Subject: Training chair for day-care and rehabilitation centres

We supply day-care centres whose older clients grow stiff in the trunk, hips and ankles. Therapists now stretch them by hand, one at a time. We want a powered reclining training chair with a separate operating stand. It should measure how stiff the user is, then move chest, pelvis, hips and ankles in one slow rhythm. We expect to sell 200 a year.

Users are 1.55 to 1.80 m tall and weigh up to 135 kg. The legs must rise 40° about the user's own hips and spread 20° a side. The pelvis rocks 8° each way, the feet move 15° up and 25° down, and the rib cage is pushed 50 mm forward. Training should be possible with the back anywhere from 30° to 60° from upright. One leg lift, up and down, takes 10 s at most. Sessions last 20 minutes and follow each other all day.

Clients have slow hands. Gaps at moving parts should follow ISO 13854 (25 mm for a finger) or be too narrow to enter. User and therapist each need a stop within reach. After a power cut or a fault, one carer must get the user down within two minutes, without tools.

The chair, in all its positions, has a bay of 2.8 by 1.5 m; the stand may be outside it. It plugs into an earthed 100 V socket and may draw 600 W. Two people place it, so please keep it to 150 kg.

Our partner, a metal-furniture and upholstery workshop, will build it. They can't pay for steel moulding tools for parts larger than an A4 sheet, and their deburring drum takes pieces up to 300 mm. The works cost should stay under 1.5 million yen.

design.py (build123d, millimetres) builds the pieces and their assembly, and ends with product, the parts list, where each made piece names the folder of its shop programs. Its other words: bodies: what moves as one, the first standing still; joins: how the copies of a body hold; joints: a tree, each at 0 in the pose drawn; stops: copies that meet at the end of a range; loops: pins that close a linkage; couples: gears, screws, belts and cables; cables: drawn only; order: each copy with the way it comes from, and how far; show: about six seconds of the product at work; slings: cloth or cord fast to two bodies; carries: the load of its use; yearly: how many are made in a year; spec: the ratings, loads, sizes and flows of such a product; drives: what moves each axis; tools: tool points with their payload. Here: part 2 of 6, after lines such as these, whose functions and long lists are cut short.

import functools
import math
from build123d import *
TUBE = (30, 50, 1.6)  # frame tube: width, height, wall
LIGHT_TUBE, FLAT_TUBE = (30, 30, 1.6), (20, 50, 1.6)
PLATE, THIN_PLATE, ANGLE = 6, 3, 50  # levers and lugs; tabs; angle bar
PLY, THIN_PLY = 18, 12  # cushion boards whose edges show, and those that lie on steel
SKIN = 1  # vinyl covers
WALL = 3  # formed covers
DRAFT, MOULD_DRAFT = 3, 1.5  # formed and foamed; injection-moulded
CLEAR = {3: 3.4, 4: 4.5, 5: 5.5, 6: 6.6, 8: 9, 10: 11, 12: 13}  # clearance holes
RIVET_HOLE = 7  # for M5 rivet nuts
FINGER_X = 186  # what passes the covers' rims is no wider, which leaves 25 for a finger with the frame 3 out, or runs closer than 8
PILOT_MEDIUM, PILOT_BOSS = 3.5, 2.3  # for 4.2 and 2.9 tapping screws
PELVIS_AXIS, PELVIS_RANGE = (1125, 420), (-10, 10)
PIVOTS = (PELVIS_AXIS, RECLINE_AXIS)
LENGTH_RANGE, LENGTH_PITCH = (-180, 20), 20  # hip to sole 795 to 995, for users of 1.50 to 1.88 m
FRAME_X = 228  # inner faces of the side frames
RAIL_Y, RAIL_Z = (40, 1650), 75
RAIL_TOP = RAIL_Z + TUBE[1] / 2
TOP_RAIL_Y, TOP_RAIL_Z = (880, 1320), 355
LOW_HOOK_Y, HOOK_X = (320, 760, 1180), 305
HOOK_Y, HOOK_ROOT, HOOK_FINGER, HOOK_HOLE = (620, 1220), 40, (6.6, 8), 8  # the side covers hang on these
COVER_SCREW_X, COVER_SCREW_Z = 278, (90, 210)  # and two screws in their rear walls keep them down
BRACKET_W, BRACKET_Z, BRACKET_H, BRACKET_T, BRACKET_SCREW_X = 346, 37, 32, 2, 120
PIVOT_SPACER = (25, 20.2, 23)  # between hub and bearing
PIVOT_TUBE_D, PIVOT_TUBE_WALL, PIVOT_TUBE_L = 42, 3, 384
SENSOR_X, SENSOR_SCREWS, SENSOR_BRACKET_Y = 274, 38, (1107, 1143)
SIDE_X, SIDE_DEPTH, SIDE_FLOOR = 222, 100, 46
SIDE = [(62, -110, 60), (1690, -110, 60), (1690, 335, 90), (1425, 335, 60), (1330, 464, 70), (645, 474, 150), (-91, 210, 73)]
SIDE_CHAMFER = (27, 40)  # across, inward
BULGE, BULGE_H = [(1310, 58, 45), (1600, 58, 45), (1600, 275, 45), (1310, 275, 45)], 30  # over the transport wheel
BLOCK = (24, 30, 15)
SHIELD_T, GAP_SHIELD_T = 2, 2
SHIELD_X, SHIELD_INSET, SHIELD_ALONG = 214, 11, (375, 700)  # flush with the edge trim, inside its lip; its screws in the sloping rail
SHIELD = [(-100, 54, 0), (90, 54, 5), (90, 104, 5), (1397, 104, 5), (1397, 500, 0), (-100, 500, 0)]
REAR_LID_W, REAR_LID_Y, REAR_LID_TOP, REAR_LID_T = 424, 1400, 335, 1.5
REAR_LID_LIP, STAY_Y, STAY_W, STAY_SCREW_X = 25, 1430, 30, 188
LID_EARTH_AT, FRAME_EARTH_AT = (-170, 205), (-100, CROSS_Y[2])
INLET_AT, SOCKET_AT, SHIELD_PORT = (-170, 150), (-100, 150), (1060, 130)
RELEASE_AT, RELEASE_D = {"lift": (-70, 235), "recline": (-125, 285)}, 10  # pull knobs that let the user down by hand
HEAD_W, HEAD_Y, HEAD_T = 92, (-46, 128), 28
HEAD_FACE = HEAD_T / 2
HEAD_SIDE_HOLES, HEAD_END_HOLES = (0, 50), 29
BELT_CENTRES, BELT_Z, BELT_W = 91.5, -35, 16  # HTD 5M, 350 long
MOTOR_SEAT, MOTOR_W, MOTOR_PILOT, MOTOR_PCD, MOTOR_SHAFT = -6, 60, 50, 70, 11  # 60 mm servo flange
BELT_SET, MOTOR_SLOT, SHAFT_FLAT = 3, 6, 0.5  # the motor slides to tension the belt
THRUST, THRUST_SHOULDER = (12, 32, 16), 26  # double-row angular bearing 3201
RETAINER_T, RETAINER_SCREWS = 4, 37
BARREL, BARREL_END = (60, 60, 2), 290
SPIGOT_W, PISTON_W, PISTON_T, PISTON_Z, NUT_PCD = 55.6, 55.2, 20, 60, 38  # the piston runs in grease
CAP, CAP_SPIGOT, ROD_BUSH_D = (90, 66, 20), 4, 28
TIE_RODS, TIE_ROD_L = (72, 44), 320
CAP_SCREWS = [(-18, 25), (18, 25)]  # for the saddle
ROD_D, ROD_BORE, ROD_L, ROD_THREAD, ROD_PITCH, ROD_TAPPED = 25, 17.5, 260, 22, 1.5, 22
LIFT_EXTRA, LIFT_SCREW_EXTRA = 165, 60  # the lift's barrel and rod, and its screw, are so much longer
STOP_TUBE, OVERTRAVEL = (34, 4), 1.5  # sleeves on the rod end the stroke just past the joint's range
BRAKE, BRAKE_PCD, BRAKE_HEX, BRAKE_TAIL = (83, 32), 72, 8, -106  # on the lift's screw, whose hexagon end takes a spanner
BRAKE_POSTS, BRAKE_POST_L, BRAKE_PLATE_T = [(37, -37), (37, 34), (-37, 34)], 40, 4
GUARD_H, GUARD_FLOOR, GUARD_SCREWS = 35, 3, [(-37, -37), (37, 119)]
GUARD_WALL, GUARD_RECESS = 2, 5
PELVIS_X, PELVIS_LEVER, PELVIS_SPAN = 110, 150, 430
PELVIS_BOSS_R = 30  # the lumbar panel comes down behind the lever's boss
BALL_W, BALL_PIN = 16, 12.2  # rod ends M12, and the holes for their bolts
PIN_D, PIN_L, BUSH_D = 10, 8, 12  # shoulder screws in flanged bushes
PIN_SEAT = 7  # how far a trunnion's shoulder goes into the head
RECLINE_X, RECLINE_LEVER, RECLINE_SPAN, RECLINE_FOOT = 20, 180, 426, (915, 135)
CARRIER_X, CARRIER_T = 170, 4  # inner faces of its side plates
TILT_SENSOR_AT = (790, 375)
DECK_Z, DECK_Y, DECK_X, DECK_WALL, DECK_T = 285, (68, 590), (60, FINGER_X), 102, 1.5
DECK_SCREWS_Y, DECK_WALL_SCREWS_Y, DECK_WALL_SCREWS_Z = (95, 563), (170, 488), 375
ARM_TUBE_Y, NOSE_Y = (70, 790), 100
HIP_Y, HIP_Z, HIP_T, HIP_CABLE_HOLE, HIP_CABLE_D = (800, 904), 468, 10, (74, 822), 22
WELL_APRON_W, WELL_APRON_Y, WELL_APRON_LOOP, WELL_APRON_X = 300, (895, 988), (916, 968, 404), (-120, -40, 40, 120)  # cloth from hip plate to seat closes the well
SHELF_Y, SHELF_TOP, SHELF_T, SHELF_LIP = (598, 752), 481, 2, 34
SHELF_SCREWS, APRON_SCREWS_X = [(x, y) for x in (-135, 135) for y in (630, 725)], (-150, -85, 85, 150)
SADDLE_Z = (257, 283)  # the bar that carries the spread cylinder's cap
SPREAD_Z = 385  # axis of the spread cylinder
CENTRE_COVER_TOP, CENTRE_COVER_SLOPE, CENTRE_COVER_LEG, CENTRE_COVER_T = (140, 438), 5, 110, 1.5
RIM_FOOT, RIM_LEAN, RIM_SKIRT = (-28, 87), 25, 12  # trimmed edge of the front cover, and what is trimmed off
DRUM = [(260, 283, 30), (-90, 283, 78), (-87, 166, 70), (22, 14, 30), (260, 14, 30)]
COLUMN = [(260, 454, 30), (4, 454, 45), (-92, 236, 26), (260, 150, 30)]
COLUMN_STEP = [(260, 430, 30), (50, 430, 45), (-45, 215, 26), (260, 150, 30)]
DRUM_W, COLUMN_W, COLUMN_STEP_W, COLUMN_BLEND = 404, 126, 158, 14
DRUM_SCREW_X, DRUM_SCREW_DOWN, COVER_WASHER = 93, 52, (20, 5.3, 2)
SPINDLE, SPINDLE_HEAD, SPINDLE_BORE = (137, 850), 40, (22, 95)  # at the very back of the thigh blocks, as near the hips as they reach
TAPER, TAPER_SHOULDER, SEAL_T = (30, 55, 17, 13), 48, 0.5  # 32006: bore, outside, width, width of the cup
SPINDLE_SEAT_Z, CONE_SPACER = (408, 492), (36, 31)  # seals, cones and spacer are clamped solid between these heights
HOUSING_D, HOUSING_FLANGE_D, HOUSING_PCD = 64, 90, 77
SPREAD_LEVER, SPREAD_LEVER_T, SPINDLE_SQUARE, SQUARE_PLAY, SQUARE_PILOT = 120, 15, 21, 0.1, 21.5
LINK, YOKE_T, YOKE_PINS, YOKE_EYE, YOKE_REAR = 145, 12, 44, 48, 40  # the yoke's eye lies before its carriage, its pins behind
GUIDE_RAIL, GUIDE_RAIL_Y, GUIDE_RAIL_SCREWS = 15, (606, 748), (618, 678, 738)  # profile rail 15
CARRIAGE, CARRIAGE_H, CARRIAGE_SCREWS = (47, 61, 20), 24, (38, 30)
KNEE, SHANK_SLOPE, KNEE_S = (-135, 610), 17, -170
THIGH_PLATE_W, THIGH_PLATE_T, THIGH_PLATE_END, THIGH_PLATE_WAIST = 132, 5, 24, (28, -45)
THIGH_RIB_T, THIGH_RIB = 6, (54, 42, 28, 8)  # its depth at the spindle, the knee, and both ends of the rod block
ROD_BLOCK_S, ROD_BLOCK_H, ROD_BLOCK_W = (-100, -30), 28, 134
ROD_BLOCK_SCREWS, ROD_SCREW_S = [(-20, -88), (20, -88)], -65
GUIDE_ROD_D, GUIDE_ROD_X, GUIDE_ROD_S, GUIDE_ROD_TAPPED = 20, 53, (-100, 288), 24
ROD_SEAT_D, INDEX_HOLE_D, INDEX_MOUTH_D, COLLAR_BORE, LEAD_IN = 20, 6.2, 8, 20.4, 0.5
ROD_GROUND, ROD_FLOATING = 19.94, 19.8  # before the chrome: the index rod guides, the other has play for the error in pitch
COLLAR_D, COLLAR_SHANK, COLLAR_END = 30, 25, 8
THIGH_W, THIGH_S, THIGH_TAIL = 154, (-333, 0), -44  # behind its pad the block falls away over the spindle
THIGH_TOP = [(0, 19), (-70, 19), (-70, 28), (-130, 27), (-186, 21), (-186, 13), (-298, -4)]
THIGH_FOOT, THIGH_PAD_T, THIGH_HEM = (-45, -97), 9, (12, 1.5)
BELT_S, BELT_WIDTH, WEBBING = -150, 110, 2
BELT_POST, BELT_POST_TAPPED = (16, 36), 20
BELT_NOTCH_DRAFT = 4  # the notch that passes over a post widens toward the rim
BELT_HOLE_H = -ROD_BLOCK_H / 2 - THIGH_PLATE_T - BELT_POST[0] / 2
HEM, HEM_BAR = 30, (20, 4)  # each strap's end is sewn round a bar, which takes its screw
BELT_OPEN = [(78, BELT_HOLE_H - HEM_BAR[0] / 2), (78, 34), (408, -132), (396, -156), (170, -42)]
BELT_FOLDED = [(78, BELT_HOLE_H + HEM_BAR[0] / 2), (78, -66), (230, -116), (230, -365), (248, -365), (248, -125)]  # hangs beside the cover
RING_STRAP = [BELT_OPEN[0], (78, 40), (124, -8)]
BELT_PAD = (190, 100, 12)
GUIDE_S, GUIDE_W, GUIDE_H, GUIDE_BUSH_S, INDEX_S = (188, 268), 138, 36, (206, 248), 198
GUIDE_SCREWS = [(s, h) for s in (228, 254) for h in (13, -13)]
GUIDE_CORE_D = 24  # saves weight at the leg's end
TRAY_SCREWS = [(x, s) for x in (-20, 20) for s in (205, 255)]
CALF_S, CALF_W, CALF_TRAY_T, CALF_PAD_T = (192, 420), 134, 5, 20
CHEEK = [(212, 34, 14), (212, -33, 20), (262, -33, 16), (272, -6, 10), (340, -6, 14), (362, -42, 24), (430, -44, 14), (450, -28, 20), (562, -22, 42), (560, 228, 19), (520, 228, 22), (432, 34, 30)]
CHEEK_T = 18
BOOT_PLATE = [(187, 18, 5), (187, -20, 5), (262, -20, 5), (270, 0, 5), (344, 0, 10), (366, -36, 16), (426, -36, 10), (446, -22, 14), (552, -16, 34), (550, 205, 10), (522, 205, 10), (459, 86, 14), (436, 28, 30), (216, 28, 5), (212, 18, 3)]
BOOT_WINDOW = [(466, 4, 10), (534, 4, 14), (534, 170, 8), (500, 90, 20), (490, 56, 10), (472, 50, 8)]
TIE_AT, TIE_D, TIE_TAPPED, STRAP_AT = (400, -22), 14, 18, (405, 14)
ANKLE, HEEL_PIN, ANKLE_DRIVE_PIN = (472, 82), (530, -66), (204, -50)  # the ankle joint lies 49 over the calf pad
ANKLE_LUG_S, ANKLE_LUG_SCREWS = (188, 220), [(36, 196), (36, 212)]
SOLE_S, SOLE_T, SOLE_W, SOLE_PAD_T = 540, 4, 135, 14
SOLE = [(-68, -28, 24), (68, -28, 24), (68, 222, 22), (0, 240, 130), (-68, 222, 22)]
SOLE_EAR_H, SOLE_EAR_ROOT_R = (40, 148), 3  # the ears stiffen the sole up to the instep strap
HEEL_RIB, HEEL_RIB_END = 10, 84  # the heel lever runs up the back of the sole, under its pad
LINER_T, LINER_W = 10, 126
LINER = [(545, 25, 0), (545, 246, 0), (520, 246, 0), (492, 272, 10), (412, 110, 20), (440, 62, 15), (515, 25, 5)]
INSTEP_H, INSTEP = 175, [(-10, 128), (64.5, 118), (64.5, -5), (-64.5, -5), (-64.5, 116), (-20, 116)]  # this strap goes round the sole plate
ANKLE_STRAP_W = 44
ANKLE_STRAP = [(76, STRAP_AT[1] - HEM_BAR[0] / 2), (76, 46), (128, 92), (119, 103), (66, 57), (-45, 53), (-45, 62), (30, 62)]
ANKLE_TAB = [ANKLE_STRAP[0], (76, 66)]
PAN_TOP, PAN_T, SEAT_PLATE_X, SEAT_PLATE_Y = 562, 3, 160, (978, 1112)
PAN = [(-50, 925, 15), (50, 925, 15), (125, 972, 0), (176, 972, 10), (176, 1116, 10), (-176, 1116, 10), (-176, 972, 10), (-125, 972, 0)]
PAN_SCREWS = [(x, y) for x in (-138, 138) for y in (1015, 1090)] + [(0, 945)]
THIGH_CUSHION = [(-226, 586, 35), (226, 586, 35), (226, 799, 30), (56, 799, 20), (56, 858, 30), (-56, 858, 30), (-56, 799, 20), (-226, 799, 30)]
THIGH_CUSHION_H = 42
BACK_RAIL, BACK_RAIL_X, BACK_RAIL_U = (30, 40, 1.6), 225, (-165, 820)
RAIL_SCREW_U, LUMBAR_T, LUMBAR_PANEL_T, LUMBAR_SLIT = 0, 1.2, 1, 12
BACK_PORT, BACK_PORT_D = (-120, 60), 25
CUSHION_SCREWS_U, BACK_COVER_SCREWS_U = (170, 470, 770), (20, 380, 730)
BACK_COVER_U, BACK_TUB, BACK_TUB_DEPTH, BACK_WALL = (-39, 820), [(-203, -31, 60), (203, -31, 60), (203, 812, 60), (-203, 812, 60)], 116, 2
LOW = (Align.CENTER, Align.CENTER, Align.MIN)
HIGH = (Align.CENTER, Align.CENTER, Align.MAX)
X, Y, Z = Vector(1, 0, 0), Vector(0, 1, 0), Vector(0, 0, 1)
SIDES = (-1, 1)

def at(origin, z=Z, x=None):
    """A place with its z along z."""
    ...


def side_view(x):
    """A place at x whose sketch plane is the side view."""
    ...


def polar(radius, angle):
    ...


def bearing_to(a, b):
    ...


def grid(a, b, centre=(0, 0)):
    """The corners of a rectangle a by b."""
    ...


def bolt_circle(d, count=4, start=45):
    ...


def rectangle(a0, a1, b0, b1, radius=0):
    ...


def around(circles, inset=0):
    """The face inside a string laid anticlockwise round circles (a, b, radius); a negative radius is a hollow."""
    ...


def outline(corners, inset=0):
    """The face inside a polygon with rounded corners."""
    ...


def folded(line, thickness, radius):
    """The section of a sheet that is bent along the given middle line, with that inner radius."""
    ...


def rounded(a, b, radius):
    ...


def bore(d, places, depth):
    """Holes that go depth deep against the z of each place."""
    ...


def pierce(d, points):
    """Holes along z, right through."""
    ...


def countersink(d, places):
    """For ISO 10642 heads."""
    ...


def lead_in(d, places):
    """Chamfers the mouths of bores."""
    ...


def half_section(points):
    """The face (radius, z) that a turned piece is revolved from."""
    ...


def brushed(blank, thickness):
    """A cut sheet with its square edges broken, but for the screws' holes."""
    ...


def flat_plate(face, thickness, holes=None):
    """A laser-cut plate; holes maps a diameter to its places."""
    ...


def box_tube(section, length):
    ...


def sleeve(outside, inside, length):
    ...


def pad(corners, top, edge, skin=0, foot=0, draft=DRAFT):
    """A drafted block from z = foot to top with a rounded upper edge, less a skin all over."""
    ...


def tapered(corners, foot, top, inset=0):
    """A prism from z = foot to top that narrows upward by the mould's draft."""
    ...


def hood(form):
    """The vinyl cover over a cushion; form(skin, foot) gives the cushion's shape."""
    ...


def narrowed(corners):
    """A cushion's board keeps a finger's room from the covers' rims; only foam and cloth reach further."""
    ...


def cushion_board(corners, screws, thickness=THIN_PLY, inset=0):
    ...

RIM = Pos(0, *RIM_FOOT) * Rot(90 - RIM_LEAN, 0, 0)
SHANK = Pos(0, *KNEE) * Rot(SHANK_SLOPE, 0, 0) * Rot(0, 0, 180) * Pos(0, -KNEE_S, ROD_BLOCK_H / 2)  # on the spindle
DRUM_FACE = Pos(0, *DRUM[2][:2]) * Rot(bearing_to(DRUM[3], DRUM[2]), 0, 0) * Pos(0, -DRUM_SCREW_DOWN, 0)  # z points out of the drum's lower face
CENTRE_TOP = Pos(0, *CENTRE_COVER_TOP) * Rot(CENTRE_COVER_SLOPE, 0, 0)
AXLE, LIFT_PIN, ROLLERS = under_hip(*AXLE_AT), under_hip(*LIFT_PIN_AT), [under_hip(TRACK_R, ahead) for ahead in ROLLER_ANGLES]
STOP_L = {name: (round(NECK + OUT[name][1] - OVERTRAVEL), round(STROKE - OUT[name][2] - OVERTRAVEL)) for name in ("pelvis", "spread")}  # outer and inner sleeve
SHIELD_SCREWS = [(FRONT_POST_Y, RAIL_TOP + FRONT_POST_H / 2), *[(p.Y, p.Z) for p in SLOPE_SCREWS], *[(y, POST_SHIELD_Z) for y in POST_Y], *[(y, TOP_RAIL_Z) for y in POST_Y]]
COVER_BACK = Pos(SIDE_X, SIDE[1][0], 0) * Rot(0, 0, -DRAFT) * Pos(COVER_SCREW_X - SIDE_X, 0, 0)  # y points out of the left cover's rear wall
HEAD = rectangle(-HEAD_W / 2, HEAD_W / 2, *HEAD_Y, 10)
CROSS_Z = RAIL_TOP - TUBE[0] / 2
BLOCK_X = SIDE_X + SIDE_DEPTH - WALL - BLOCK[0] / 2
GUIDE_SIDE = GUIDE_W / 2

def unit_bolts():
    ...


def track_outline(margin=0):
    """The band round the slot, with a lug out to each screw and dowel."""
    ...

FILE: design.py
def make_lift_lever():
    """Hollowed behind, where the load cell lies."""
    length = math.dist(AXLE, LIFT_PIN)
    return flat_plate(around([(0, 3, 33), (length - 31, -26, -12), (length, 0, 17)]), PLATE, {PIVOT_TUBE_D + 0.4: [(0, 0)], BALL_PIN: [(length, 0)]})


def make_pelvis_lever():
    return flat_plate(around([(0, 0, PELVIS_BOSS_R), (PELVIS_LEVER, 0, 18)]), PLATE, {PIVOT_TUBE_D + 0.4: [(0, 0)], BALL_PIN: [(PELVIS_LEVER, 0)]})


def make_recline_lever():
    return flat_plate(around([(0, 0, 46), (RECLINE_LEVER, 0, 10)]), PLATE, {PIVOT_TUBE_D + 0.4: [(0, 0)], 10.2: [(RECLINE_LEVER, 0)]})


def make_sensor_bracket():
    foot, t = FRAME_X + TUBE[0], BRACKET_T
    with BuildPart() as bracket:
        section = folded([(foot + t / 2, TOP_RAIL_Z - 12), (foot + t / 2, TOP_RAIL_Z + 22), (SENSOR_X + t / 2, TOP_RAIL_Z + 22), (SENSOR_X + t / 2, PELVIS_AXIS[1] + 16)], t, t)
        extrude(Plane.XZ.offset(-PELVIS_AXIS[0]) * section, 30, both=True)
        bore(CLEAR[5], [at((foot + t, y, TOP_RAIL_Z), X) for y in SENSOR_BRACKET_Y], t)
        bore(14, [at((SENSOR_X + t, *PELVIS_AXIS), X)], t)
        bore(PILOT_MEDIUM, [at((SENSOR_X + t, PELVIS_AXIS[0] + side * SENSOR_SCREWS / 2, PELVIS_AXIS[1]), X) for side in SIDES], t)
    return bracket.part


# ---------------------------------------------------------------- covers
@functools.cache
def side_form(skin=0, foot=0):
    """The side cover as a solid, outward along z from its rim, less a skin."""
    across, inward = SIDE_CHAMFER
    slope, crease = math.tan(math.radians(DRAFT)), SIDE_DEPTH - across
    lean = math.atan2(inward - crease * slope, across)
    sink = skin * math.tan((lean - math.radians(DRAFT)) / 2) + skin * slope
    sections = [(foot, skin + foot * slope), (crease - sink, skin + (crease - sink) * slope), (SIDE_DEPTH - skin, inward + skin * math.tan((math.pi / 2 - lean) / 2))]
    with BuildPart() as form:
        loft([Pos(0, 0, z) * outline(SIDE, inset) for z, inset in sections], ruled=True)
        fillet([e for e in form.edges() if e.bounding_box().min.Z > crease / 2 and e.bounding_box().size.Z < 0.01], 14 - skin)
        with Locations((0, 0, SIDE_DEPTH - across)):
            add(pad(BULGE, across + BULGE_H, 18, skin, draft=10))
    return form.part


def make_left_side_cover():
    with BuildPart() as cover:
        add(side_form())
        add(side_form(WALL, -1), mode=Mode.SUBTRACT)
        split(bisect_by=Plane.XZ.offset(-SIDE_FLOOR), keep=Keep.BOTTOM)
        bore(CLEAR[5], [side_view(SIDE_X).inverse() * COVER_BACK * at((0, 1, z), Y) for z in COVER_SCREW_Z], WALL + 2)
    return cover.part


def make_right_side_cover():
    with BuildPart() as cover:
        add(make_left_side_cover().mirror(Plane.XY))
    return cover.part


def make_cover_block():
    with BuildPart() as block:
        Box(*BLOCK, align=LOW)
        pierce(HOOK_HOLE, [(HOOK_X - BLOCK_X, 0)])
    return block.part


def make_inner_shield():
    edge = (outline(SHIELD) & outline(SIDE, SHIELD_INSET)) - track_outline(4)
    return flat_plate(edge, SHIELD_T, {PIVOT_SPACER[0] + 3: PIVOTS, CLEAR[5]: SHIELD_SCREWS, 14: unit_bolts(), 16: [SHIELD_PORT]})


def rear_lid_blank():
    t, rear = REAR_LID_T, RAIL_Y[1]
    with BuildPart() as lid:
        extrude(Plane.YZ * folded([(rear + t / 2, RAIL_TOP - 35), (rear + t / 2, REAR_LID_TOP), (REAR_LID_Y, REAR_LID_TOP), (REAR_LID_Y, REAR_LID_TOP - REAR_LID_LIP)], t, t), REAR_LID_W / 2, both=True)
        wall = Plane.XZ.offset(-rear - t)
        with BuildSketch(wall):
            with Locations(*[(x, CROSS_Z) for x in (-BRACKET_SCREW_X, 0, BRACKET_SCREW_X)]):
                Circle(CLEAR[5] / 2)
            with Locations(INLET_AT):
                RectangleRounded(27.5, 47.5, 2)  # IEC 60320 C14 inlet with switch and fuse
                with Locations((-20, 0), (20, 0)):
                    Circle(CLEAR[3] / 2)
            with Locations(LID_EARTH_AT):
                Circle(CLEAR[4] / 2)
            with Locations(SOCKET_AT):
                Circle(8.1)  # GX16 socket
            with Locations(*RELEASE_AT.values()):
                Circle(RELEASE_D / 2 + 0.2)
            with Locations((60, 250)), GridLocations(70, 14, 3, 5):
                SlotOverall(56, 5)  # vents
        extrude(amount=t, mode=Mode.SUBTRACT)
        pierce(CLEAR[6], [(side * STAY_SCREW_X, STAY_Y) for side in SIDES])
    return lid.part


def make_rear_lid():
    return brushed(rear_lid_blank(), REAR_LID_T)


@functools.cache
def front_form(skin=0):
    """Drum, column and its step as one solid, with z out of the rim's plane, less a skin."""
    view, slope = RIM.inverse() * side_view(0), math.tan(math.radians(DRAFT))
    with BuildPart() as form:
        for corners, width, edge in ((DRUM, DRUM_W, 16), (COLUMN_STEP, COLUMN_STEP_W, 12), (COLUMN, COLUMN_W, 18)):
            add(drafted_slab(view * outline(corners, skin), width / 2 - skin, slope, edge - skin))
            if corners is not DRUM:
                fillet([e for e in form.edges(Select.NEW) if e.bounding_box().max.Z > 1 - RIM_SKIRT], COLUMN_BLEND + skin)
    return form.part


def drafted_slab(face, half, slope, edge):
    """A side view drawn out across x, narrowing toward +z, with rounded flanks."""
    with BuildPart() as slab:
        extrude(face, half + 40, both=True)
        for side in SIDES:
            split(bisect_by=Plane((side * half, 0, 0), z_dir=(side, 0, slope)), keep=Keep.BOTTOM)
        flanks = slab.faces().sort_by(Axis.X)
        fillet(flanks[0].edges() + flanks[-1].edges(), edge)
        split(bisect_by=Plane.XY.offset(-RIM_SKIRT), keep=Keep.TOP)
    return slab.part


def front_cover_screws():
    top = [Pos(side * HEAD_END_HOLES, NOSE_Y, COLUMN[0][1]) for side in SIDES]
    return top + [DRUM_FACE * Pos(side * DRUM_SCREW_X, 0, 0) for side in SIDES]


def make_front_cover():
    with BuildPart() as cover:
        add(front_form())
        split(bisect_by=Plane.XY, keep=Keep.TOP)
        add(front_form(WALL), mode=Mode.SUBTRACT)
        bore(CLEAR[5], [RIM.inverse() * place * Pos(0, 0, 1) for place in front_cover_screws()], WALL + 2)
    return cover.part


def back_tub(skin=0, foot=0):
    return pad(BACK_TUB, BACK_TUB_DEPTH, 28, skin, foot, draft=5)


def make_back_cover():
    half = BACK_RAIL_X + BACK_RAIL[1] / 2 - 4
    with BuildPart() as cover:
        extrude(outline(rectangle(-half, half, *BACK_COVER_U)), BACK_WALL)
        add(back_tub())
        add(back_tub(BACK_WALL, -1), mode=Mode.SUBTRACT)
        pierce(CLEAR[5], [(side * BACK_RAIL_X, u) for side in SIDES for u in BACK_COVER_SCREWS_U])
        bore(BACK_PORT_D, [(-BACK_PORT[0], BACK_PORT[1], BACK_TUB_DEPTH + 1)], BACK_WALL + 2)
    return cover.part


# ---------------------------------------------------------------- electric cylinder
def head_outline():
    return outline(HEAD)


def motor_pocket():
    return Pos(0, BELT_CENTRES) * rounded(MOTOR_W + 2, MOTOR_W + 2 + BELT_SET, 7)


def motor_slot(x, y, width):
    return around([(x, BELT_CENTRES + y + way * BELT_SET / 2, width / 2) for way in SIDES])


def make_cylinder_head():
    with BuildPart() as head:
        extrude(head_outline(), HEAD_FACE, both=True)
        extrude(Pos(0, 0, MOTOR_SEAT) * motor_pocket(), HEAD_T, mode=Mode.SUBTRACT)
        extrude(motor_slot(0, 0, MOTOR_PILOT + 0.1), HEAD_T, both=True, mode=Mode.SUBTRACT)
        for x, y in bolt_circle(MOTOR_PCD):
            extrude(motor_slot(x, y, MOTOR_SLOT), HEAD_T, both=True, mode=Mode.SUBTRACT)
        pierce(THRUST_SHOULDER, [(0, 0)])
        bore(THRUST[1], [(0, 0, HEAD_FACE)], THRUST[2])
        bore(5, [(x, y, HEAD_FACE) for x, y in grid(RETAINER_SCREWS, RETAINER_SCREWS)], 13)
        bore(5, [at((x, y, -HEAD_FACE), -Z) for x, y in GUARD_SCREWS + BRAKE_POSTS], 13)
        bore(6, [(x, y, HEAD_FACE) for x, y in grid(*TIE_RODS)], 19)
        bore(8, [at((side * HEAD_W / 2, y, 0), X * side) for side in SIDES for y in HEAD_SIDE_HOLES], 25)
        bore(PIN_D, [at((side * HEAD_W / 2, 0, 0), X * side) for side in SIDES], PIN_SEAT)
        bore(5, [at((side * HEAD_END_HOLES, HEAD_Y[0], 0), -Y) for side in SIDES], 14)
    return head.part


def make_bearing_retainer():
    """Also centres the barrel."""
    return flat_plate(rounded(SPIGOT_W, SPIGOT_W, 4), RETAINER_T, {THRUST_SHOULDER: [(0, 0)], CLEAR[5]: grid(RETAINER_SCREWS, RETAINER_SCREWS)})


def make_cylinder_barrel(extra=0):
    return box_tube(BARREL, BARREL_END + extra - HEAD_FACE)


def make_lift_barrel():
    return make_cylinder_barrel(LIFT_EXTRA)


def stop_sleeve(length):
    return sleeve(STOP_TUBE[0], STOP_TUBE[0] - 2 * STOP_TUBE[1], length)


def make_pelvis_outer_stop():
    return stop_sleeve(STOP_L["pelvis"][0])


def make_pelvis_inner_stop():
    return stop_sleeve(STOP_L["pelvis"][1])


def make_spread_outer_stop():
    return stop_sleeve(STOP_L["spread"][0])


def make_spread_inner_stop():
    return stop_sleeve(STOP_L["spread"][1])


def brake_screws():
    return bolt_circle(BRAKE_PCD, 3, 30)


def make_brake_plate():
    edge = around([(0, 0, BRAKE[0] / 2 + 2), *[(x, y, 8) for x, y in BRAKE_POSTS[:2]], (0, 0, BRAKE[0] / 2 + 2), (*BRAKE_POSTS[2], 8)])
    return flat_plate(edge, BRAKE_PLATE_T, {20: [(0, 0)], CLEAR[5]: BRAKE_POSTS, 4: brake_screws()})


def piston_outline():
    return rounded(PISTON_W, PISTON_W, 6)


def spigot_outline():
    return rounded(SPIGOT_W, SPIGOT_W, 6)


def cap_outline():
    return rounded(*CAP[:2], 8)


def make_piston():
    with BuildPart() as piston:
        extrude(piston_outline(), PISTON_T)
        pierce(ROD_THREAD, [(0, 0)])
        pierce(5, bolt_circle(NUT_PCD))
    return piston.part


def make_push_rod(extra=0):
    r, hole, thread, end = ROD_D / 2 - 0.02, ROD_BORE / 2, ROD_THREAD / 2, ROD_L + extra
    with BuildPart() as rod:
        revolve(half_section([(hole, 1), (thread - 1, 1), (thread, 2), (thread, PISTON_T - 3), (thread - 1, PISTON_T - 3), (thread - 1, PISTON_T), (r, PISTON_T), (r, end - 1), (r - 1, end), (10, end), (10, end - ROD_TAPPED), (hole, end - ROD_TAPPED)]), Axis.Z)
    return rod.part


def make_lift_push_rod():
    return make_push_rod(LIFT_EXTRA)


def make_cylinder_cap():
    with BuildPart() as cap:
        extrude(cap_outline(), CAP[2])
        extrude(spigot_outline(), -CAP_SPIGOT)
        pierce(ROD_BUSH_D, [(0, 0)])
        pierce(CLEAR[6], grid(*TIE_RODS))
        bore(5, [(x, y, CAP[2]) for x, y in CAP_SCREWS], 14)
    return cap.part


def guard_screws():
    """The guard is drawn as it lies on its rim: turned over, it meets the head's holes."""
    return [(-x, y) for x, y in GUARD_SCREWS]


def guard_outline():
    """The wall draws back round each screw."""
    (x0, y0), (x1, y1), (left, low, r), (right, high, _) = *guard_screws(), HEAD[0], HEAD[2]
    recess, blend = GUARD_RECESS, 2 * GUARD_WALL + 1
    return [(left, low, r), (x0 - recess, low, blend), (x0 - recess, y0 + recess, recess), (right, y0 + recess, blend),
            (right, high, r), (x1 + recess, high, blend), (x1 + recess, y1 - recess, recess), (left, y1 - recess, blend)]


def guard_form():
    with BuildPart() as form:
        add(tapered(guard_outline(), 0, GUARD_H))
        fillet(form.edges().group_by(Axis.Z)[-1], 1.5 * GUARD_WALL)
        add(tapered(HEAD, 0, GUARD_FLOOR, GUARD_WALL / 2))  # the feet that the screws clamp
        wall = form.faces().filter_by(lambda face: face.bounding_box().size.Z > GUARD_H / 2)
        fillet(wall.edges().filter_by_position(Axis.Z, GUARD_FLOOR - 0.01, GUARD_FLOOR + 0.01), GUARD_WALL / 4)
    return form.part


def make_belt_guard():
    with BuildPart() as room:
        add(tapered(guard_outline(), 0, GUARD_H - GUARD_WALL, GUARD_WALL))
        fillet(room.edges().group_by(Axis.Z)[-1], GUARD_WALL / 2)
    with BuildPart() as guard:
        add(guard_form())
        add(room.part, mode=Mode.SUBTRACT)
        pierce(CLEAR[5], guard_screws())
        pierce(10, [(-x, y) for x, y in BRAKE_POSTS] + [(0, 0)])  # for the lift's brake
    return guard.part

# ---------------------------------------------------------------- leg carrier
def make_carrier_side():
    top, low, (y, z) = SHELF_TOP - SHELF_T, DECK_Z - LIGHT_TUBE[1] + 6, AXLE
    edge = [(y, z, 34), (HIP_Y[1], HIP_Z, 0), (HIP_Y[0], HIP_Z, 0), (HIP_Y[0], top, 0), (SHELF_Y[0] + 10, top, 0), (SHELF_Y[0] + 10, low, 0), (ARM_TUBE_Y[1], low, 0)]
    with BuildPart() as plate:
        extrude(around(edge), CARRIER_T)
        pierce(PIVOT_TUBE_D + 0.4, [AXLE])
        for window in (rectangle(638, 772, 302, 446, 25), [(808, 302, 18), (y - 44, z + 6, 14), (HIP_Y[1] - 24, HIP_Z - 36, 18), (808, HIP_Z - 36, 18)]):
            extrude(outline(window), CARRIER_T, dir=Z, mode=Mode.SUBTRACT)
        pierce(4, ear_screws(TILT_SENSOR_AT, SENSOR_SCREWS))
    return plate.part


def housing_screws():
    return bolt_circle(HOUSING_PCD, 6, 30)


def well_apron_screws(end):
    return [(x, WELL_APRON_Y[end]) for x in WELL_APRON_X]


def make_hip_plate():
    centres = [(side * SPINDLE[0], SPINDLE[1]) for side in SIDES]
    bolts = [(x + a, y + b) for x, y in centres for a, b in housing_screws()]
    window = outline(rectangle(-50, 50, HIP_Y[0] + 16, THIGH_CUSHION[4][1] - 4, 15))
    holes = {HOUSING_D + 0.3: centres, 6: bolts, 5: well_apron_screws(0), HIP_CABLE_D: [(side * HIP_CABLE_HOLE[0], HIP_CABLE_HOLE[1]) for side in SIDES]}
    return flat_plate(outline(rectangle(-FINGER_X, FINGER_X, *HIP_Y, 6)) - window, HIP_T, holes)


def make_well_apron():
    """Hangs in a loop, which pays out as the legs rise."""
    t, (start, end), (front, rear, low) = LUMBAR_T, WELL_APRON_Y, WELL_APRON_LOOP
    hip, seat = HIP_Z - t / 2, PAN_TOP - PAN_T - t / 2
    with BuildPart() as apron:
        extrude(Plane.YZ * folded([(start - 9, hip), (front, hip), (front, low), (rear, low), (rear, seat), (end + 9, seat)], t, 9), WELL_APRON_W / 2, both=True)
        pierce(CLEAR[5], well_apron_screws(0) + well_apron_screws(1))
    return apron.part


def make_carrier_tube():
    with BuildPart() as tube:
        add(box_tube(LIGHT_TUBE, ARM_TUBE_Y[1] - ARM_TUBE_Y[0]))
        bore(RIVET_HOLE, [at((LIGHT_TUBE[0] / 2, 0, y - ARM_TUBE_Y[0]), X) for y in DECK_SCREWS_Y], LIGHT_TUBE[2])
    return tube.part


def make_nose_tube():
    return box_tube(LIGHT_TUBE, 2 * CARRIER_X)


def make_nose_lug():
    """Straddles the nose tube."""
    top, half = DECK_Z - LIGHT_TUBE[1] - SPREAD_Z, LIGHT_TUBE[0] / 2 + 0.2
    prong = [(half, top, 0), (half, top - 24, 0), (half + 6, top - 24, 0), (half + 10, top, 0)]
    return flat_plate(around([(-a, b, r) for a, b, r in prong[::-1]] + prong + [(0, 0, 13)]), PLATE, {CLEAR[8]: [(0, -y) for y in HEAD_SIDE_HOLES]})


def saddle_screws():
    return [(x, SPREAD_Z - y) for x, y in CAP_SCREWS]


def make_cylinder_saddle():
    (low, high), end, (x, z) = SADDLE_Z, CARRIER_X - LIGHT_TUBE[0], saddle_screws()[1]
    half = [(end, low, 0), (end, high, 0), (50, high, 6), (x + 8, z + 7, 5)]
    window = outline([(-32, high, 8), (32, high, 8), (14, z - 14, 8), (-14, z - 14, 8)])
    return flat_plate(outline(half + [(-a, b, r) for a, b, r in half[::-1]]) - window, THIN_PLATE, {CLEAR[6]: saddle_screws()})


def make_nose_bracket():
    t, top = BRACKET_T, DECK_Z - 2 * LIGHT_TUBE[1]
    flange = [(DRUM_FACE * Pos(0, along, -WALL - t / 2)).position for along in (22, -14)]
    with BuildPart() as bracket:
        extrude(Plane.YZ * folded([(NOSE_Y + 8, top - t / 2), (NOSE_Y - 45, top - t / 2), *[(p.Y, p.Z) for p in flange]], t, t), DRUM_SCREW_X + 16, both=True)
        bore(RIVET_HOLE, [DRUM_FACE * Pos(side * DRUM_SCREW_X, 0, -WALL) for side in SIDES], t)
        web = Plane(flange[0], x_dir=X, z_dir=X.cross(Vector(0, NOSE_Y - 45, top - t / 2) - flange[0]))
        extrude(web * outline(rectangle(14 - DRUM_SCREW_X, DRUM_SCREW_X - 14, 14, math.dist((flange[0].Y, flange[0].Z), (NOSE_Y - 45, top)) - 14, 15)), t, both=True, mode=Mode.SUBTRACT)
    return bracket.part


def make_cushion_shelf():
    t = SHELF_T
    with BuildPart() as shelf:
        extrude(Plane.YZ * folded([(SHELF_Y[1], -t / 2), (SHELF_Y[0] + t / 2, -t / 2), (SHELF_Y[0] + t / 2, -SHELF_LIP)], t, t), FINGER_X, both=True)
        pierce(CLEAR[5], SHELF_SCREWS)
        for side in SIDES:
            extrude(outline(rectangle(side * 35, side * 115, SHELF_Y[0] + 32, SHELF_Y[1] - 27, 15)), -t, mode=Mode.SUBTRACT)
        pierce(12, [(0, y) for y in GUIDE_RAIL_SCREWS])  # for the driver
        bore(RIVET_HOLE, [at((x, SHELF_Y[0], 11 - SHELF_LIP), -Y) for x in APRON_SCREWS_X], t)
    return shelf.part


def deck_blank():
    t, (inner, outer), middle = DECK_T, DECK_X, sum(DECK_Y) / 2
    with BuildPart() as deck:
        extrude(Plane.XZ * folded([(outer, t / 2), (inner - t / 2, t / 2), (inner - t / 2, DECK_WALL)], t, t), DECK_Y[1] - middle, both=True)
        pierce(CLEAR[5], [(CARRIER_X - LIGHT_TUBE[0] / 2, y - middle) for y in DECK_SCREWS_Y])
        bore(RIVET_HOLE, [at((inner, y - middle, DECK_WALL_SCREWS_Z - DECK_Z), X) for y in DECK_WALL_SCREWS_Y], t)
    return deck.part


def make_deck():
    return brushed(deck_blank(), DECK_T)


def make_centre_cover():
    t, view = CENTRE_COVER_T, CENTRE_TOP.inverse()
    half, length = DECK_X[0] + t / 2, (DECK_Y[1] - CENTRE_COVER_TOP[0]) / math.cos(math.radians(CENTRE_COVER_SLOPE))
    lead, lag = (CENTRE_COVER_LEG * math.tan(math.radians(lean + CENTRE_COVER_SLOPE)) for lean in (RIM_LEAN, 0))
    with BuildPart() as cover:
        extrude(Plane.XZ * folded([(-half, -200), (-half, -t / 2), (half, -t / 2), (half, -200)], t, 5), length + 100, both=True)
        extrude(Plane.YZ * outline([(0, 1), (0, -10), (6 - lead, -CENTRE_COVER_LEG), (length - lag, -CENTRE_COVER_LEG), (length, -10), (length, 1)]), half + t, both=True, mode=Mode.INTERSECT)
        bore(CLEAR[5], [view * at((half + t, y, DECK_WALL_SCREWS_Z), X) for y in DECK_WALL_SCREWS_Y], 2 * (half + t))
    return cover.part


def make_gap_shield():
    top, foot, gate = SHELF_TOP - 6, DECK_Z + 4, 44
    edge = [(-DECK_X[1], foot, 5), (-gate, foot, 5), (-gate, SPREAD_Z + 28, 10), (gate, SPREAD_Z + 28, 10), (gate, foot, 5), (DECK_X[1], foot, 5), (DECK_X[1], top, 5), (-DECK_X[1], top, 5)]
    return flat_plate(outline(edge), GAP_SHIELD_T, {CLEAR[5]: [(x, SHELF_TOP - SHELF_LIP + 11) for x in APRON_SCREWS_X]})


def make_spindle_housing():
    """z = 0 is the underside of its flange."""
    _, outside, width, cup = TAPER
    low, top = (z - HIP_Z - HIP_T + way * (SEAL_T + width - cup) for z, way in zip(SPINDLE_SEAT_Z, (1, -1)))
    r, flange, seat = HOUSING_D / 2, HOUSING_FLANGE_D / 2, outside / 2
    with BuildPart() as housing:
        revolve(half_section([(seat + 0.5, low), (r - 1, low), (r, low + 1), (r, 0), (flange, 0), (flange, top - 1), (flange - 1, top), (seat + 0.5, top), (seat, top - 0.5), (seat, top - cup), (TAPER_SHOULDER / 2, top - cup), (TAPER_SHOULDER / 2, low + cup), (seat, low + cup), (seat, low + 0.5)]), Axis.Z)
        pierce(CLEAR[6], housing_screws())
    return housing.part


def make_bearing_spacer():
    """Faced to suit its pair of bearings, so that the nut is drawn up solid and leaves them without play."""
    return sleeve(*CONE_SPACER, SPINDLE_SEAT_Z[1] - SPINDLE_SEAT_Z[0] - 2 * (SEAL_T + TAPER[2]))


def spindle_square():
    return rounded(SPINDLE_SQUARE - SQUARE_PLAY, SPINDLE_SQUARE - SQUARE_PLAY, 1)


def make_spindle():
    """z = 0 is the shoulder that stands on the upper bearing's seal."""
    r, head, top = TAPER[0] / 2, SPINDLE_HEAD / 2, KNEE[1] - THIGH_PLATE_T - SPINDLE_SEAT_Z[1]
    foot = SPINDLE_SEAT_Z[0] - SPINDLE_SEAT_Z[1] - SPREAD_LEVER_T + 1
    with BuildPart() as spindle:
        revolve(half_section([(0, foot - 27), (6.5, foot - 27), (8, foot - 25.5), (8, foot - 3), (6.5, foot - 3), (6.5, foot), (r - 1, foot), (r, foot + 1), (r, 0), (head - 1, 0), (head, 1), (head, top), (15, top), (15, top + 3), (14, top + 4), (0, top + 4)]), Axis.Z)
        bore(SPINDLE_BORE[0], [(0, 0, top + 4)], SPINDLE_BORE[1])
        extrude(Pos(0, 0, foot) * (rounded(2 * head, 2 * head, 1) - spindle_square()), SPREAD_LEVER_T, dir=Z, mode=Mode.SUBTRACT)
    return spindle.part


def spread_lever_outline():
    return around([(0, 0, 26), (SPREAD_LEVER, 0, 12)])


def make_spread_lever():
    with BuildPart() as lever:
        extrude(spread_lever_outline(), SPREAD_LEVER_T)
        pierce(SQUARE_PILOT, [(0, 0)])  # the broach's pilot
        Box(SPINDLE_SQUARE, SPINDLE_SQUARE, SPREAD_LEVER_T, align=LOW, mode=Mode.SUBTRACT)
        pierce(8, [(SPREAD_LEVER, 0)])
    return lever.part


def make_spread_link():
    return flat_plate(around([(0, 0, 13), (LINK, 0, 13)]), PLATE, {BUSH_D: [(0, 0), (LINK, 0)]})


def make_yoke():
    """Hangs under its carriage, which takes the links' side forces; the load cell pushes it through a rod end."""
    (x, y), pin = grid(*CARRIAGE_SCREWS)[0], YOKE_PINS / 2
    edge = around([(0, -YOKE_EYE, 13), (-x, y, 9), (pin, YOKE_REAR, 10), (-pin, YOKE_REAR, 10), (x, y, 9)])
    return flat_plate(edge, YOKE_T, {CLEAR[5]: grid(*CARRIAGE_SCREWS), 12: [(0, -YOKE_EYE)], 8: [(side * pin, YOKE_REAR) for side in SIDES]})


def make_rail_bed():
    with BuildPart() as bed:
        add(box_tube(TUBE, GUIDE_RAIL_Y[1] - GUIDE_RAIL_Y[0]))
        for d, way in ((CLEAR[5], 1), (12, -1)):
            bore(d, [at((0, way * TUBE[1] / 2, y - GUIDE_RAIL_Y[0]), Y * way) for y in GUIDE_RAIL_SCREWS], TUBE[2])
    return bed.part


def thigh_cushion_form(skin=0, foot=0):
    return pad(THIGH_CUSHION, THIGH_CUSHION_H, 16, skin, foot)


def make_thigh_cushion_board():
    return cushion_board(narrowed(THIGH_CUSHION), SHELF_SCREWS, inset=2)


def make_thigh_cushion_foam():
    return thigh_cushion_form(SKIN, THIN_PLY)


def make_thigh_cushion_cover():
    return hood(thigh_cushion_form)


# ---------------------------------------------------------------- leg supports
def thigh_plate_line(offset):
    """The thigh plate's upper face, or a line so far below it, as (s, h)."""
    end = polar(KNEE[0] - THIGH_PLATE_END, SHANK_SLOPE)
    h, lap = -ROD_BLOCK_H / 2 - offset, offset * math.tan(math.radians(SHANK_SLOPE / 2))
    drop = polar(offset, SHANK_SLOPE - 90)
    return [(ROD_BLOCK_S[1], h), (KNEE_S + lap, h), (KNEE_S + end[0] + drop[0], -ROD_BLOCK_H / 2 + end[1] + drop[1])]


def make_thigh_plate():
    waist, y = THIGH_PLATE_WAIST
    with BuildPart() as plate:
        extrude(Plane.YZ * folded(thigh_plate_line(THIGH_PLATE_T / 2), THIGH_PLATE_T, 20), THIGH_PLATE_W / 2, both=True)
        for side in SIDES:  # narrows toward the spindle
            corner = [(side * THIGH_PLATE_W / 2, KNEE[0] + 8), (side * waist, y), (side * waist, THIGH_PLATE_END), (side * THIGH_PLATE_W / 2, THIGH_PLATE_END)]
            extrude(SHANK.inverse() * Pos(0, 0, KNEE[1]) * outline(corner), THIGH_PLATE_T, both=True, mode=Mode.SUBTRACT)
        bore(30.3, [SHANK.inverse() * Pos(0, 0, KNEE[1])], THIGH_PLATE_T)
        pierce(CLEAR[6], ROD_BLOCK_SCREWS + [(side * GUIDE_ROD_X, ROD_SCREW_S) for side in SIDES])
    return plate.part


def make_thigh_rib():
    """Runs from the spindle under the thigh plate to the rod block."""
    front, knee, _ = thigh_plate_line(THIGH_PLATE_T)
    top, foot = [(SHANK.inverse() * Pos(0, -SPINDLE_HEAD / 2, KNEE[1] - THIGH_PLATE_T - depth)).position for depth in (0, THIGH_RIB[0])]
    under = [(s, front[1] - depth, radius) for s, depth, radius in zip((knee[0], ROD_BLOCK_S[0], front[0] - 6), THIGH_RIB[1:], (0, 0, 3))]
    return flat_plate(outline([(front[0] - 6, front[1], 0), (*knee, 20), (top.Y, top.Z, 0), (foot.Y, foot.Z, 0), *under]), THIGH_RIB_T)


def make_belt_post():
    """z = 0 is the face that the belt is screwed to."""
    with BuildPart() as post:
        Cylinder(BELT_POST[0] / 2, BELT_POST[1], align=HIGH)
        chamfer(post.edges().filter_by(GeomType.CIRCLE), 0.5)
        bore(8, [(0, 0, 0)], BELT_POST_TAPPED)
    return post.part


def make_rod_block():
    with BuildPart() as block:
        extrude(outline(rectangle(-ROD_BLOCK_W / 2, ROD_BLOCK_W / 2, *ROD_BLOCK_S)), ROD_BLOCK_H / 2, both=True)
        bore(ROD_SEAT_D, [at((side * GUIDE_ROD_X, ROD_BLOCK_S[1], 0), Y) for side in SIDES], ROD_BLOCK_S[1] - ROD_BLOCK_S[0])
        lead_in(ROD_SEAT_D, [at((side * GUIDE_ROD_X, ROD_BLOCK_S[1], 0), Y) for side in SIDES])
        pierce(6, ROD_BLOCK_SCREWS)
        bore(CLEAR[6], [at((side * GUIDE_ROD_X, ROD_SCREW_S, -ROD_BLOCK_H / 2), -Z) for side in SIDES], ROD_BLOCK_H / 2)
    return block.part


def make_guide_rod(running=ROD_FLOATING):
    seat, r, (start, end), step = ROD_GROUND / 2, running / 2, GUIDE_ROD_S, ROD_BLOCK_S[1]  # unhardened, so that it can be tapped
    with BuildPart() as rod:
        revolve(half_section([(0, start), (seat - 1, start), (seat, start + 1), *[(seat, step), (r, step)] * (r < seat), (r, end - 1), (r - 1, end), (0, end)]), Axis.Z)
        bore(8, [(0, 0, end)], GUIDE_ROD_TAPPED)  # for the end washer
        bore(6, [at((0, GUIDE_ROD_D / 2, ROD_SCREW_S), Y)], GUIDE_ROD_D)
    return rod.part


def make_index_rod():
    stops = [at((GUIDE_ROD_D / 2, 0, INDEX_S + step), X) for step in range(LENGTH_RANGE[0], LENGTH_RANGE[1] + 1, LENGTH_PITCH)]
    with BuildPart() as rod:
        add(make_guide_rod(ROD_GROUND))
        bore(INDEX_HOLE_D, stops, 6)
        with Locations(*stops):  # countersunk, to spare fingers and the bushes' lining
            Cone(INDEX_HOLE_D / 2, INDEX_MOUTH_D / 2, (INDEX_MOUTH_D - INDEX_HOLE_D) / 2, align=HIGH, mode=Mode.SUBTRACT)
    return rod.part


def make_rod_collar():
    length = COLLAR_END - ROD_BLOCK_S[1]
    with BuildPart() as collar:
        revolve(half_section([(COLLAR_BORE / 2, 0), (COLLAR_SHANK / 2, 0), (COLLAR_SHANK / 2, -ROD_BLOCK_S[1]), (COLLAR_D / 2, -ROD_BLOCK_S[1]), (COLLAR_D / 2, length - 2), (COLLAR_D / 2 - 2, length), (COLLAR_BORE / 2, length)]), Axis.Z)
    return collar.part


def thigh_plan(inset=0):
    return [(-THIGH_W / 2 + inset, THIGH_S[0] + inset, 20), (THIGH_W / 2 - inset, THIGH_S[0] + inset, 20), (THIGH_W / 2 - inset, THIGH_S[1] - inset, 30), (-THIGH_W / 2 + inset, THIGH_S[1] - inset, 30)]


def thigh_underside():
    """The plane of the thigh block's lower rim, with z up."""
    return Plane((0, THIGH_S[1], THIGH_FOOT[0]), x_dir=X, z_dir=(0, THIGH_FOOT[1] - THIGH_FOOT[0], THIGH_S[1] - THIGH_S[0]))


def thigh_form():
    with BuildPart() as form:
        extrude(outline(thigh_plan()), 100, both=True)
        extrude(Plane.YZ * outline([(THIGH_S[1] + 5, THIGH_TOP[0][1]), *THIGH_TOP[1:], (THIGH_S[0], THIGH_TAIL), (THIGH_S[0], -100), (THIGH_S[1] + 5, -100)]), THIGH_W, both=True, mode=Mode.INTERSECT)
        split(bisect_by=thigh_underside(), keep=Keep.TOP)
        band = [e for e in form.edges() if abs(abs(e.center().X) - THIGH_W / 2) < 0.01 and e.bounding_box().min.Z > THIGH_TOP[0][1] + 1]
        fillet(band, 6)
        with BuildPart(mode=Mode.ADD):  # the hem round its lower rim
            extrude(outline(thigh_plan(), -THIGH_HEM[1]), 100, both=True)
            split(bisect_by=thigh_underside(), keep=Keep.TOP)
            split(bisect_by=thigh_underside().offset(THIGH_HEM[0]), keep=Keep.BOTTOM)
    return form.part


def collar_places():
    return [at((side * GUIDE_ROD_X, THIGH_S[1], 0), Y) for side in SIDES]


def belt_notch():
    """In the side view: it passes over the belt posts."""
    radius, depth = BELT_POST[0] / 2 + 0.5, 70
    return Plane.YZ * around([(BELT_S, BELT_HOLE_H, radius), (BELT_S, BELT_HOLE_H - depth, radius + depth * math.sin(math.radians(BELT_NOTCH_DRAFT)))])


def make_thigh_block():
    front, knee, rear = thigh_plate_line(0)
    room = [(front[0], -100), (front[0], ROD_BLOCK_H / 2), (ROD_BLOCK_S[0] - 1, ROD_BLOCK_H / 2), (ROD_BLOCK_S[0] - 1, front[1]), knee, rear, (rear[0] - 1, -100)]
    with BuildPart() as block:
        add(thigh_form())
        extrude(Plane.YZ * outline(room), ROD_BLOCK_W / 2 + 0.5, both=True, mode=Mode.SUBTRACT)
        bore(COLLAR_SHANK, collar_places(), 1 - ROD_BLOCK_S[1])
        extrude(belt_notch(), THIGH_W, both=True, mode=Mode.SUBTRACT)
    return block.part


def make_knee_pad():
    half, rear = THIGH_W / 2 - 4, THIGH_TOP[1][0] + 1
    return pad([(-half, rear, 12), (half, rear, 12), (half, -3, 28), (-half, -3, 28)], THIGH_PAD_T, 6)


def make_thigh_pad():
    half, length = THIGH_W / 2 - 4, math.dist(*THIGH_TOP[-2:])
    return pad([(-half, 4 - length, 18), (half, 4 - length, 18), (half, -3, 10), (-half, -3, 10)], THIGH_PAD_T, 6)


def hem_place(line):
    """The middle of the bar in a strap's hem; z points away from what the strap is screwed to, x along the strap."""
    (x, h), way = line[0], math.copysign(1, line[1][1] - line[0][1])
    return at((x + WEBBING / 2, 0, h + way * HEM_BAR[0] / 2), X, Z * way)


def webbing(line, width, hole_d, radius=6):
    """A strap across x, bent along line; its start is turned back round a bar and stitched."""
    (x, h), way, r = line[0], math.copysign(1, line[1][1] - line[0][1]), HEM_BAR[1] / 2
    fold = x + WEBBING / 2 + r
    with BuildSketch() as section:
        with Locations((fold, h)):
            Circle(r + WEBBING)
            Circle(r, mode=Mode.SUBTRACT)
        add(outline(rectangle(x - HEM, x + HEM, h, h + way * HEM)), mode=Mode.SUBTRACT)
        add(outline(rectangle(fold + r, fold + r + WEBBING, h, h + way * HEM)))
        add(folded(line, WEBBING, radius))
    with BuildPart() as strap:
        extrude(Plane.XZ * section.sketch, width / 2, both=True)
        bore(hole_d, [hem_place(line) * Pos(0, 0, HEM_BAR[1] + WEBBING)], HEM_BAR[1] + 2 * WEBBING)
    return strap.part


def hem_bar(width, hole_d):
    return flat_plate(rounded(HEM_BAR[0], width - 2, 3), HEM_BAR[1], {hole_d: [(0, 0)]})


def make_belt_bar():
    return hem_bar(BELT_WIDTH, CLEAR[8])


def make_strap_bar():
    return hem_bar(ANKLE_STRAP_W, CLEAR[5])


def tape_place(line, length, face):
    """The middle of the hook tape at a strap's free end, on one face or the other."""
    return Pos(line[-1][0], 0, line[-1][1]) * Rot(0, -bearing_to(*line[-2:]), 0) * Rot(90 - 90 * face, 0, 0) * Pos(-length / 2 - 4, 0, WEBBING / 2)


def ring_place(line):
    """The bar of the ring at the end of a strap; x points along the strap."""
    return Pos(line[-1][0], 0, line[-1][1]) * Rot(0, -bearing_to(*line[-2:]), 0) * Pos(-3.02, 0, -4.5)


def looped(line):
    """The line with its end turned back round a ring's bar."""
    back = [(ring_place(line) * Pos(along, 0, rise)).position for along, rise in ((3.02, -5), (-26, 2.2))]
    return line + [(p.X, p.Z) for p in back]


def make_open_thigh_belt():
    return webbing(BELT_OPEN, BELT_WIDTH, CLEAR[8], 9)


def make_folded_thigh_belt():
    return webbing(BELT_FOLDED, BELT_WIDTH, CLEAR[8], 7)


def make_belt_pad():
    return pad(rectangle(0, BELT_PAD[0], -BELT_PAD[1] / 2, BELT_PAD[1] / 2, 12), BELT_PAD[2], 7)


def make_ring_strap():
    return webbing(looped(RING_STRAP), BELT_WIDTH, CLEAR[8], 2.2)


def make_ankle_strap():
    return webbing(ANKLE_STRAP, ANKLE_STRAP_W, CLEAR[5], 3)


def make_ankle_ring_tab():
    return webbing(looped(ANKLE_TAB), ANKLE_STRAP_W, CLEAR[5], 2.2)


def make_instep_strap():
    """Ties the foot to the sole, so that the sole also pulls it."""
    with BuildPart() as strap:
        extrude(Plane.XZ * folded(looped(INSTEP), WEBBING, 2.2), ANKLE_STRAP_W / 2, both=True)
    return strap.part


def make_guide_block():
    top = GUIDE_H / 2
    with BuildPart() as block:
        extrude(outline(rectangle(-GUIDE_SIDE, GUIDE_SIDE, *GUIDE_S)), top, both=True)
        bore(GUIDE_ROD_D + 3, [at((side * GUIDE_ROD_X, GUIDE_S[1], 0), Y) for side in SIDES], GUIDE_S[1] - GUIDE_S[0])
        lead_in(GUIDE_ROD_D + 3, [at((side * GUIDE_ROD_X, s, 0), Y * way) for side in SIDES for s, way in zip(GUIDE_S, SIDES)])
        bore(GUIDE_CORE_D, [at((0, GUIDE_S[1], 0), Y)], GUIDE_S[1] - GUIDE_S[0])
        bore(12.2, [at((side * GUIDE_SIDE, INDEX_S, 0), X * side) for side in SIDES], GUIDE_SIDE - GUIDE_ROD_X)
        bore(5, [at((side * GUIDE_SIDE, s, h), X * side) for side in SIDES for s, h in GUIDE_SCREWS], 11)
        bore(6, [(x, s, top) for x, s in TRAY_SCREWS], 16)
        bore(6, [at((x, s, -top), -Z) for x, s in ANKLE_LUG_SCREWS], 16)
    return block.part


def make_boot_plate():
    return flat_plate(outline(BOOT_PLATE) - outline(BOOT_WINDOW), PLATE, {12: [(INDEX_S, 0), ANKLE], CLEAR[5]: GUIDE_SCREWS, CLEAR[6]: [TIE_AT], 5: [STRAP_AT]})


def make_boot_tie():
    with BuildPart() as tie:
        Cylinder(TIE_D / 2, GUIDE_W)
        chamfer(tie.edges().filter_by(GeomType.CIRCLE), 0.5)
        bore(6, [at((0, 0, side * GUIDE_SIDE), Z * side) for side in SIDES], TIE_TAPPED)
    return tie.part


def cheek_form(skin=0):
    return pad(CHEEK, CHEEK_T, 8, skin)


def make_left_cheek():
    with BuildPart() as cheek:
        add(cheek_form())
        bore(19, [at((*ANKLE, 0), -Z)], 10)  # rooms for screw heads
        bore(12, [at((s, h, 0), -Z) for s, h in (*GUIDE_SCREWS, TIE_AT)], 7)
        bore(17, [at((*STRAP_AT, 0), -Z)], 12.5)
        with Locations((STRAP_AT[0], STRAP_AT[1] + 15)):
            Box(ANKLE_STRAP_W + 2, 60, HEM_BAR[1] + 2 * WEBBING + 0.5, align=LOW, mode=Mode.SUBTRACT)
    return cheek.part


def make_right_cheek():
    with BuildPart() as cheek:
        add(make_left_cheek().mirror(Plane.XY))
    return cheek.part


def make_calf_tray():
    with BuildPart() as tray:
        extrude(outline(rectangle(-CALF_W / 2, CALF_W / 2, *CALF_S, 18)), CALF_TRAY_T)
        pierce(CLEAR[6], TRAY_SCREWS)
        countersink(6, [(x, s, CALF_TRAY_T) for x, s in TRAY_SCREWS])
    return tray.part


def make_calf_pad():
    trough = 190
    with BuildPart() as cushion:
        loft([Pos(0, 0, z) * outline(rectangle(-CALF_W / 2, CALF_W / 2, *CALF_S, 18), z / 20) for z in (0, 2 * CALF_PAD_T)], ruled=True)
        with Locations(at((0, sum(CALF_S) / 2, trough + CALF_PAD_T / 2), Y)):
            Cylinder(trough, 400, mode=Mode.SUBTRACT)
        fillet(max(cushion.faces().filter_by(GeomType.CYLINDER), key=lambda f: f.area).edges(), 6)
    return cushion.part


def make_ankle_lug():
    with BuildPart() as lug:
        extrude(outline([(0, 0), (ANGLE, 0), (ANGLE, PLATE), (PLATE, PLATE), (PLATE, ANGLE), (0, ANGLE)]), ANKLE_LUG_S[1] - ANKLE_LUG_S[0], dir=Z)
        bore(CLEAR[6], [at((x - PIN_L / 2, 0, s - ANKLE_LUG_S[0]), -Y) for x, s in ANKLE_LUG_SCREWS], PLATE)
        bore(8, [at((0, -ANKLE_DRIVE_PIN[1] - GUIDE_H / 2, ANKLE_DRIVE_PIN[0] - ANKLE_LUG_S[0]), -X)], PLATE)
    return lug.part


def make_sole_plate():
    """z = 0 is the face that the foot stands on; the ears carry the ankle pins."""
    t, half, (s, h), (start, end) = SOLE_T, SOLE_W / 2, ANKLE, SOLE_EAR_H
    edge, bend = half - 3 * t, half - 2 * t
    flank = [(edge, SOLE[0][1] + 5, 16), (edge, start, SOLE_EAR_ROOT_R), (bend, start, 0), (bend, end, 0), (edge, end, SOLE_EAR_ROOT_R), (edge, SOLE[2][1] - 4, 16)]
    with BuildPart() as sole:
        extrude(Plane.XZ * folded([(t / 2 - half, 100), (t / 2 - half, -t / 2), (half - t / 2, -t / 2), (half - t / 2, 100)], t, t), 200, both=True)
        ear = around([(start, -t, 0), (end, -t, 0), (end, 10, 0), (h, SOLE_S - s, 12), (start, 10, 0)])
        extrude(Plane.YZ * ear, SOLE_W, both=True, mode=Mode.INTERSECT)
        extrude(outline(flank + [(-x, y, r) for x, y, r in flank[::-1]]), -t)
        bore(8, [at((half, h, SOLE_S - s), X)], SOLE_W)
    return sole.part


def make_heel_lever():
    """Lies wholly behind and below the face that the foot stands on."""
    back, heel = SOLE_S + SOLE_T, SOLE[0][1] + 5
    edge = [(*HEEL_PIN, 12), (back + HEEL_RIB - 8, heel - 12, 8), (back + HEEL_RIB - 4, HEEL_RIB_END - 4, 4), (back, HEEL_RIB_END, 0), (back, heel, 0), (SOLE_S, heel, 0)]
    return flat_plate(around(edge), PLATE, {8: [HEEL_PIN]})


def sole_form(skin=0):
    return pad(SOLE, SOLE_PAD_T, 7, skin)


def make_sole_pad():
    with BuildPart() as cushion:
        add(sole_form())
        extrude(outline(rectangle(-PIN_L / 2 - PLATE - 2, 2 - PIN_L / 2, SOLE[0][1], HEEL_RIB_END + 2)), HEEL_RIB + 0.5, dir=Z, mode=Mode.SUBTRACT)  # room for the heel lever
        with Locations((0, INSTEP_H)):
            Box(2 * SOLE_W, ANKLE_STRAP_W + 2, WEBBING + 0.2, align=LOW, mode=Mode.SUBTRACT)  # and for the instep strap
    return cushion.part


def make_foot_liner():
    """z = 0 lies on the sole plate."""
    t, half = LINER_T, (LINER_W - LINER_T) / 2
    with BuildPart() as liner:
        extrude(Plane.XZ * folded([(-half, 150), (-half, t / 2), (half, t / 2), (half, 150)], t, t), 300, both=True)
        extrude(Plane.YZ * outline([(h, SOLE_S - s, r) for s, h, r in LINER]), LINER_W, both=True, mode=Mode.INTERSECT)
        bore(18, [at((LINER_W / 2, ANKLE[1], SOLE_S - ANKLE[0]), X)], LINER_W)  # the pivots' nuts lie deep in these
    return liner.part

# ---------------------------------------------------------------- seat
def make_seat_side():
    (y, z), top, (front, rear) = PELVIS_AXIS, PAN_TOP - PAN_T, SEAT_PLATE_Y
    edge = around([(y, z, 34), (rear, top, 0), (front, top, 0), (front, top - 12, 0)])
    window = around([(y - 22, z + 50, 10), (rear - 34, top - 36, 12), (front + 60, top - 32, 8)])
    return flat_plate(edge - window, CARRIER_T, {PIVOT_TUBE_D + 0.4: [PELVIS_AXIS]})


def make_seat_pan():
    window = outline(rectangle(-115, 115, SEAT_PLATE_Y[0] + 32, SEAT_PLATE_Y[1] - 24, 25))
    return flat_plate(outline(PAN) - window, PAN_T, {CLEAR[5]: PAN_SCREWS + well_apron_screws(1)})
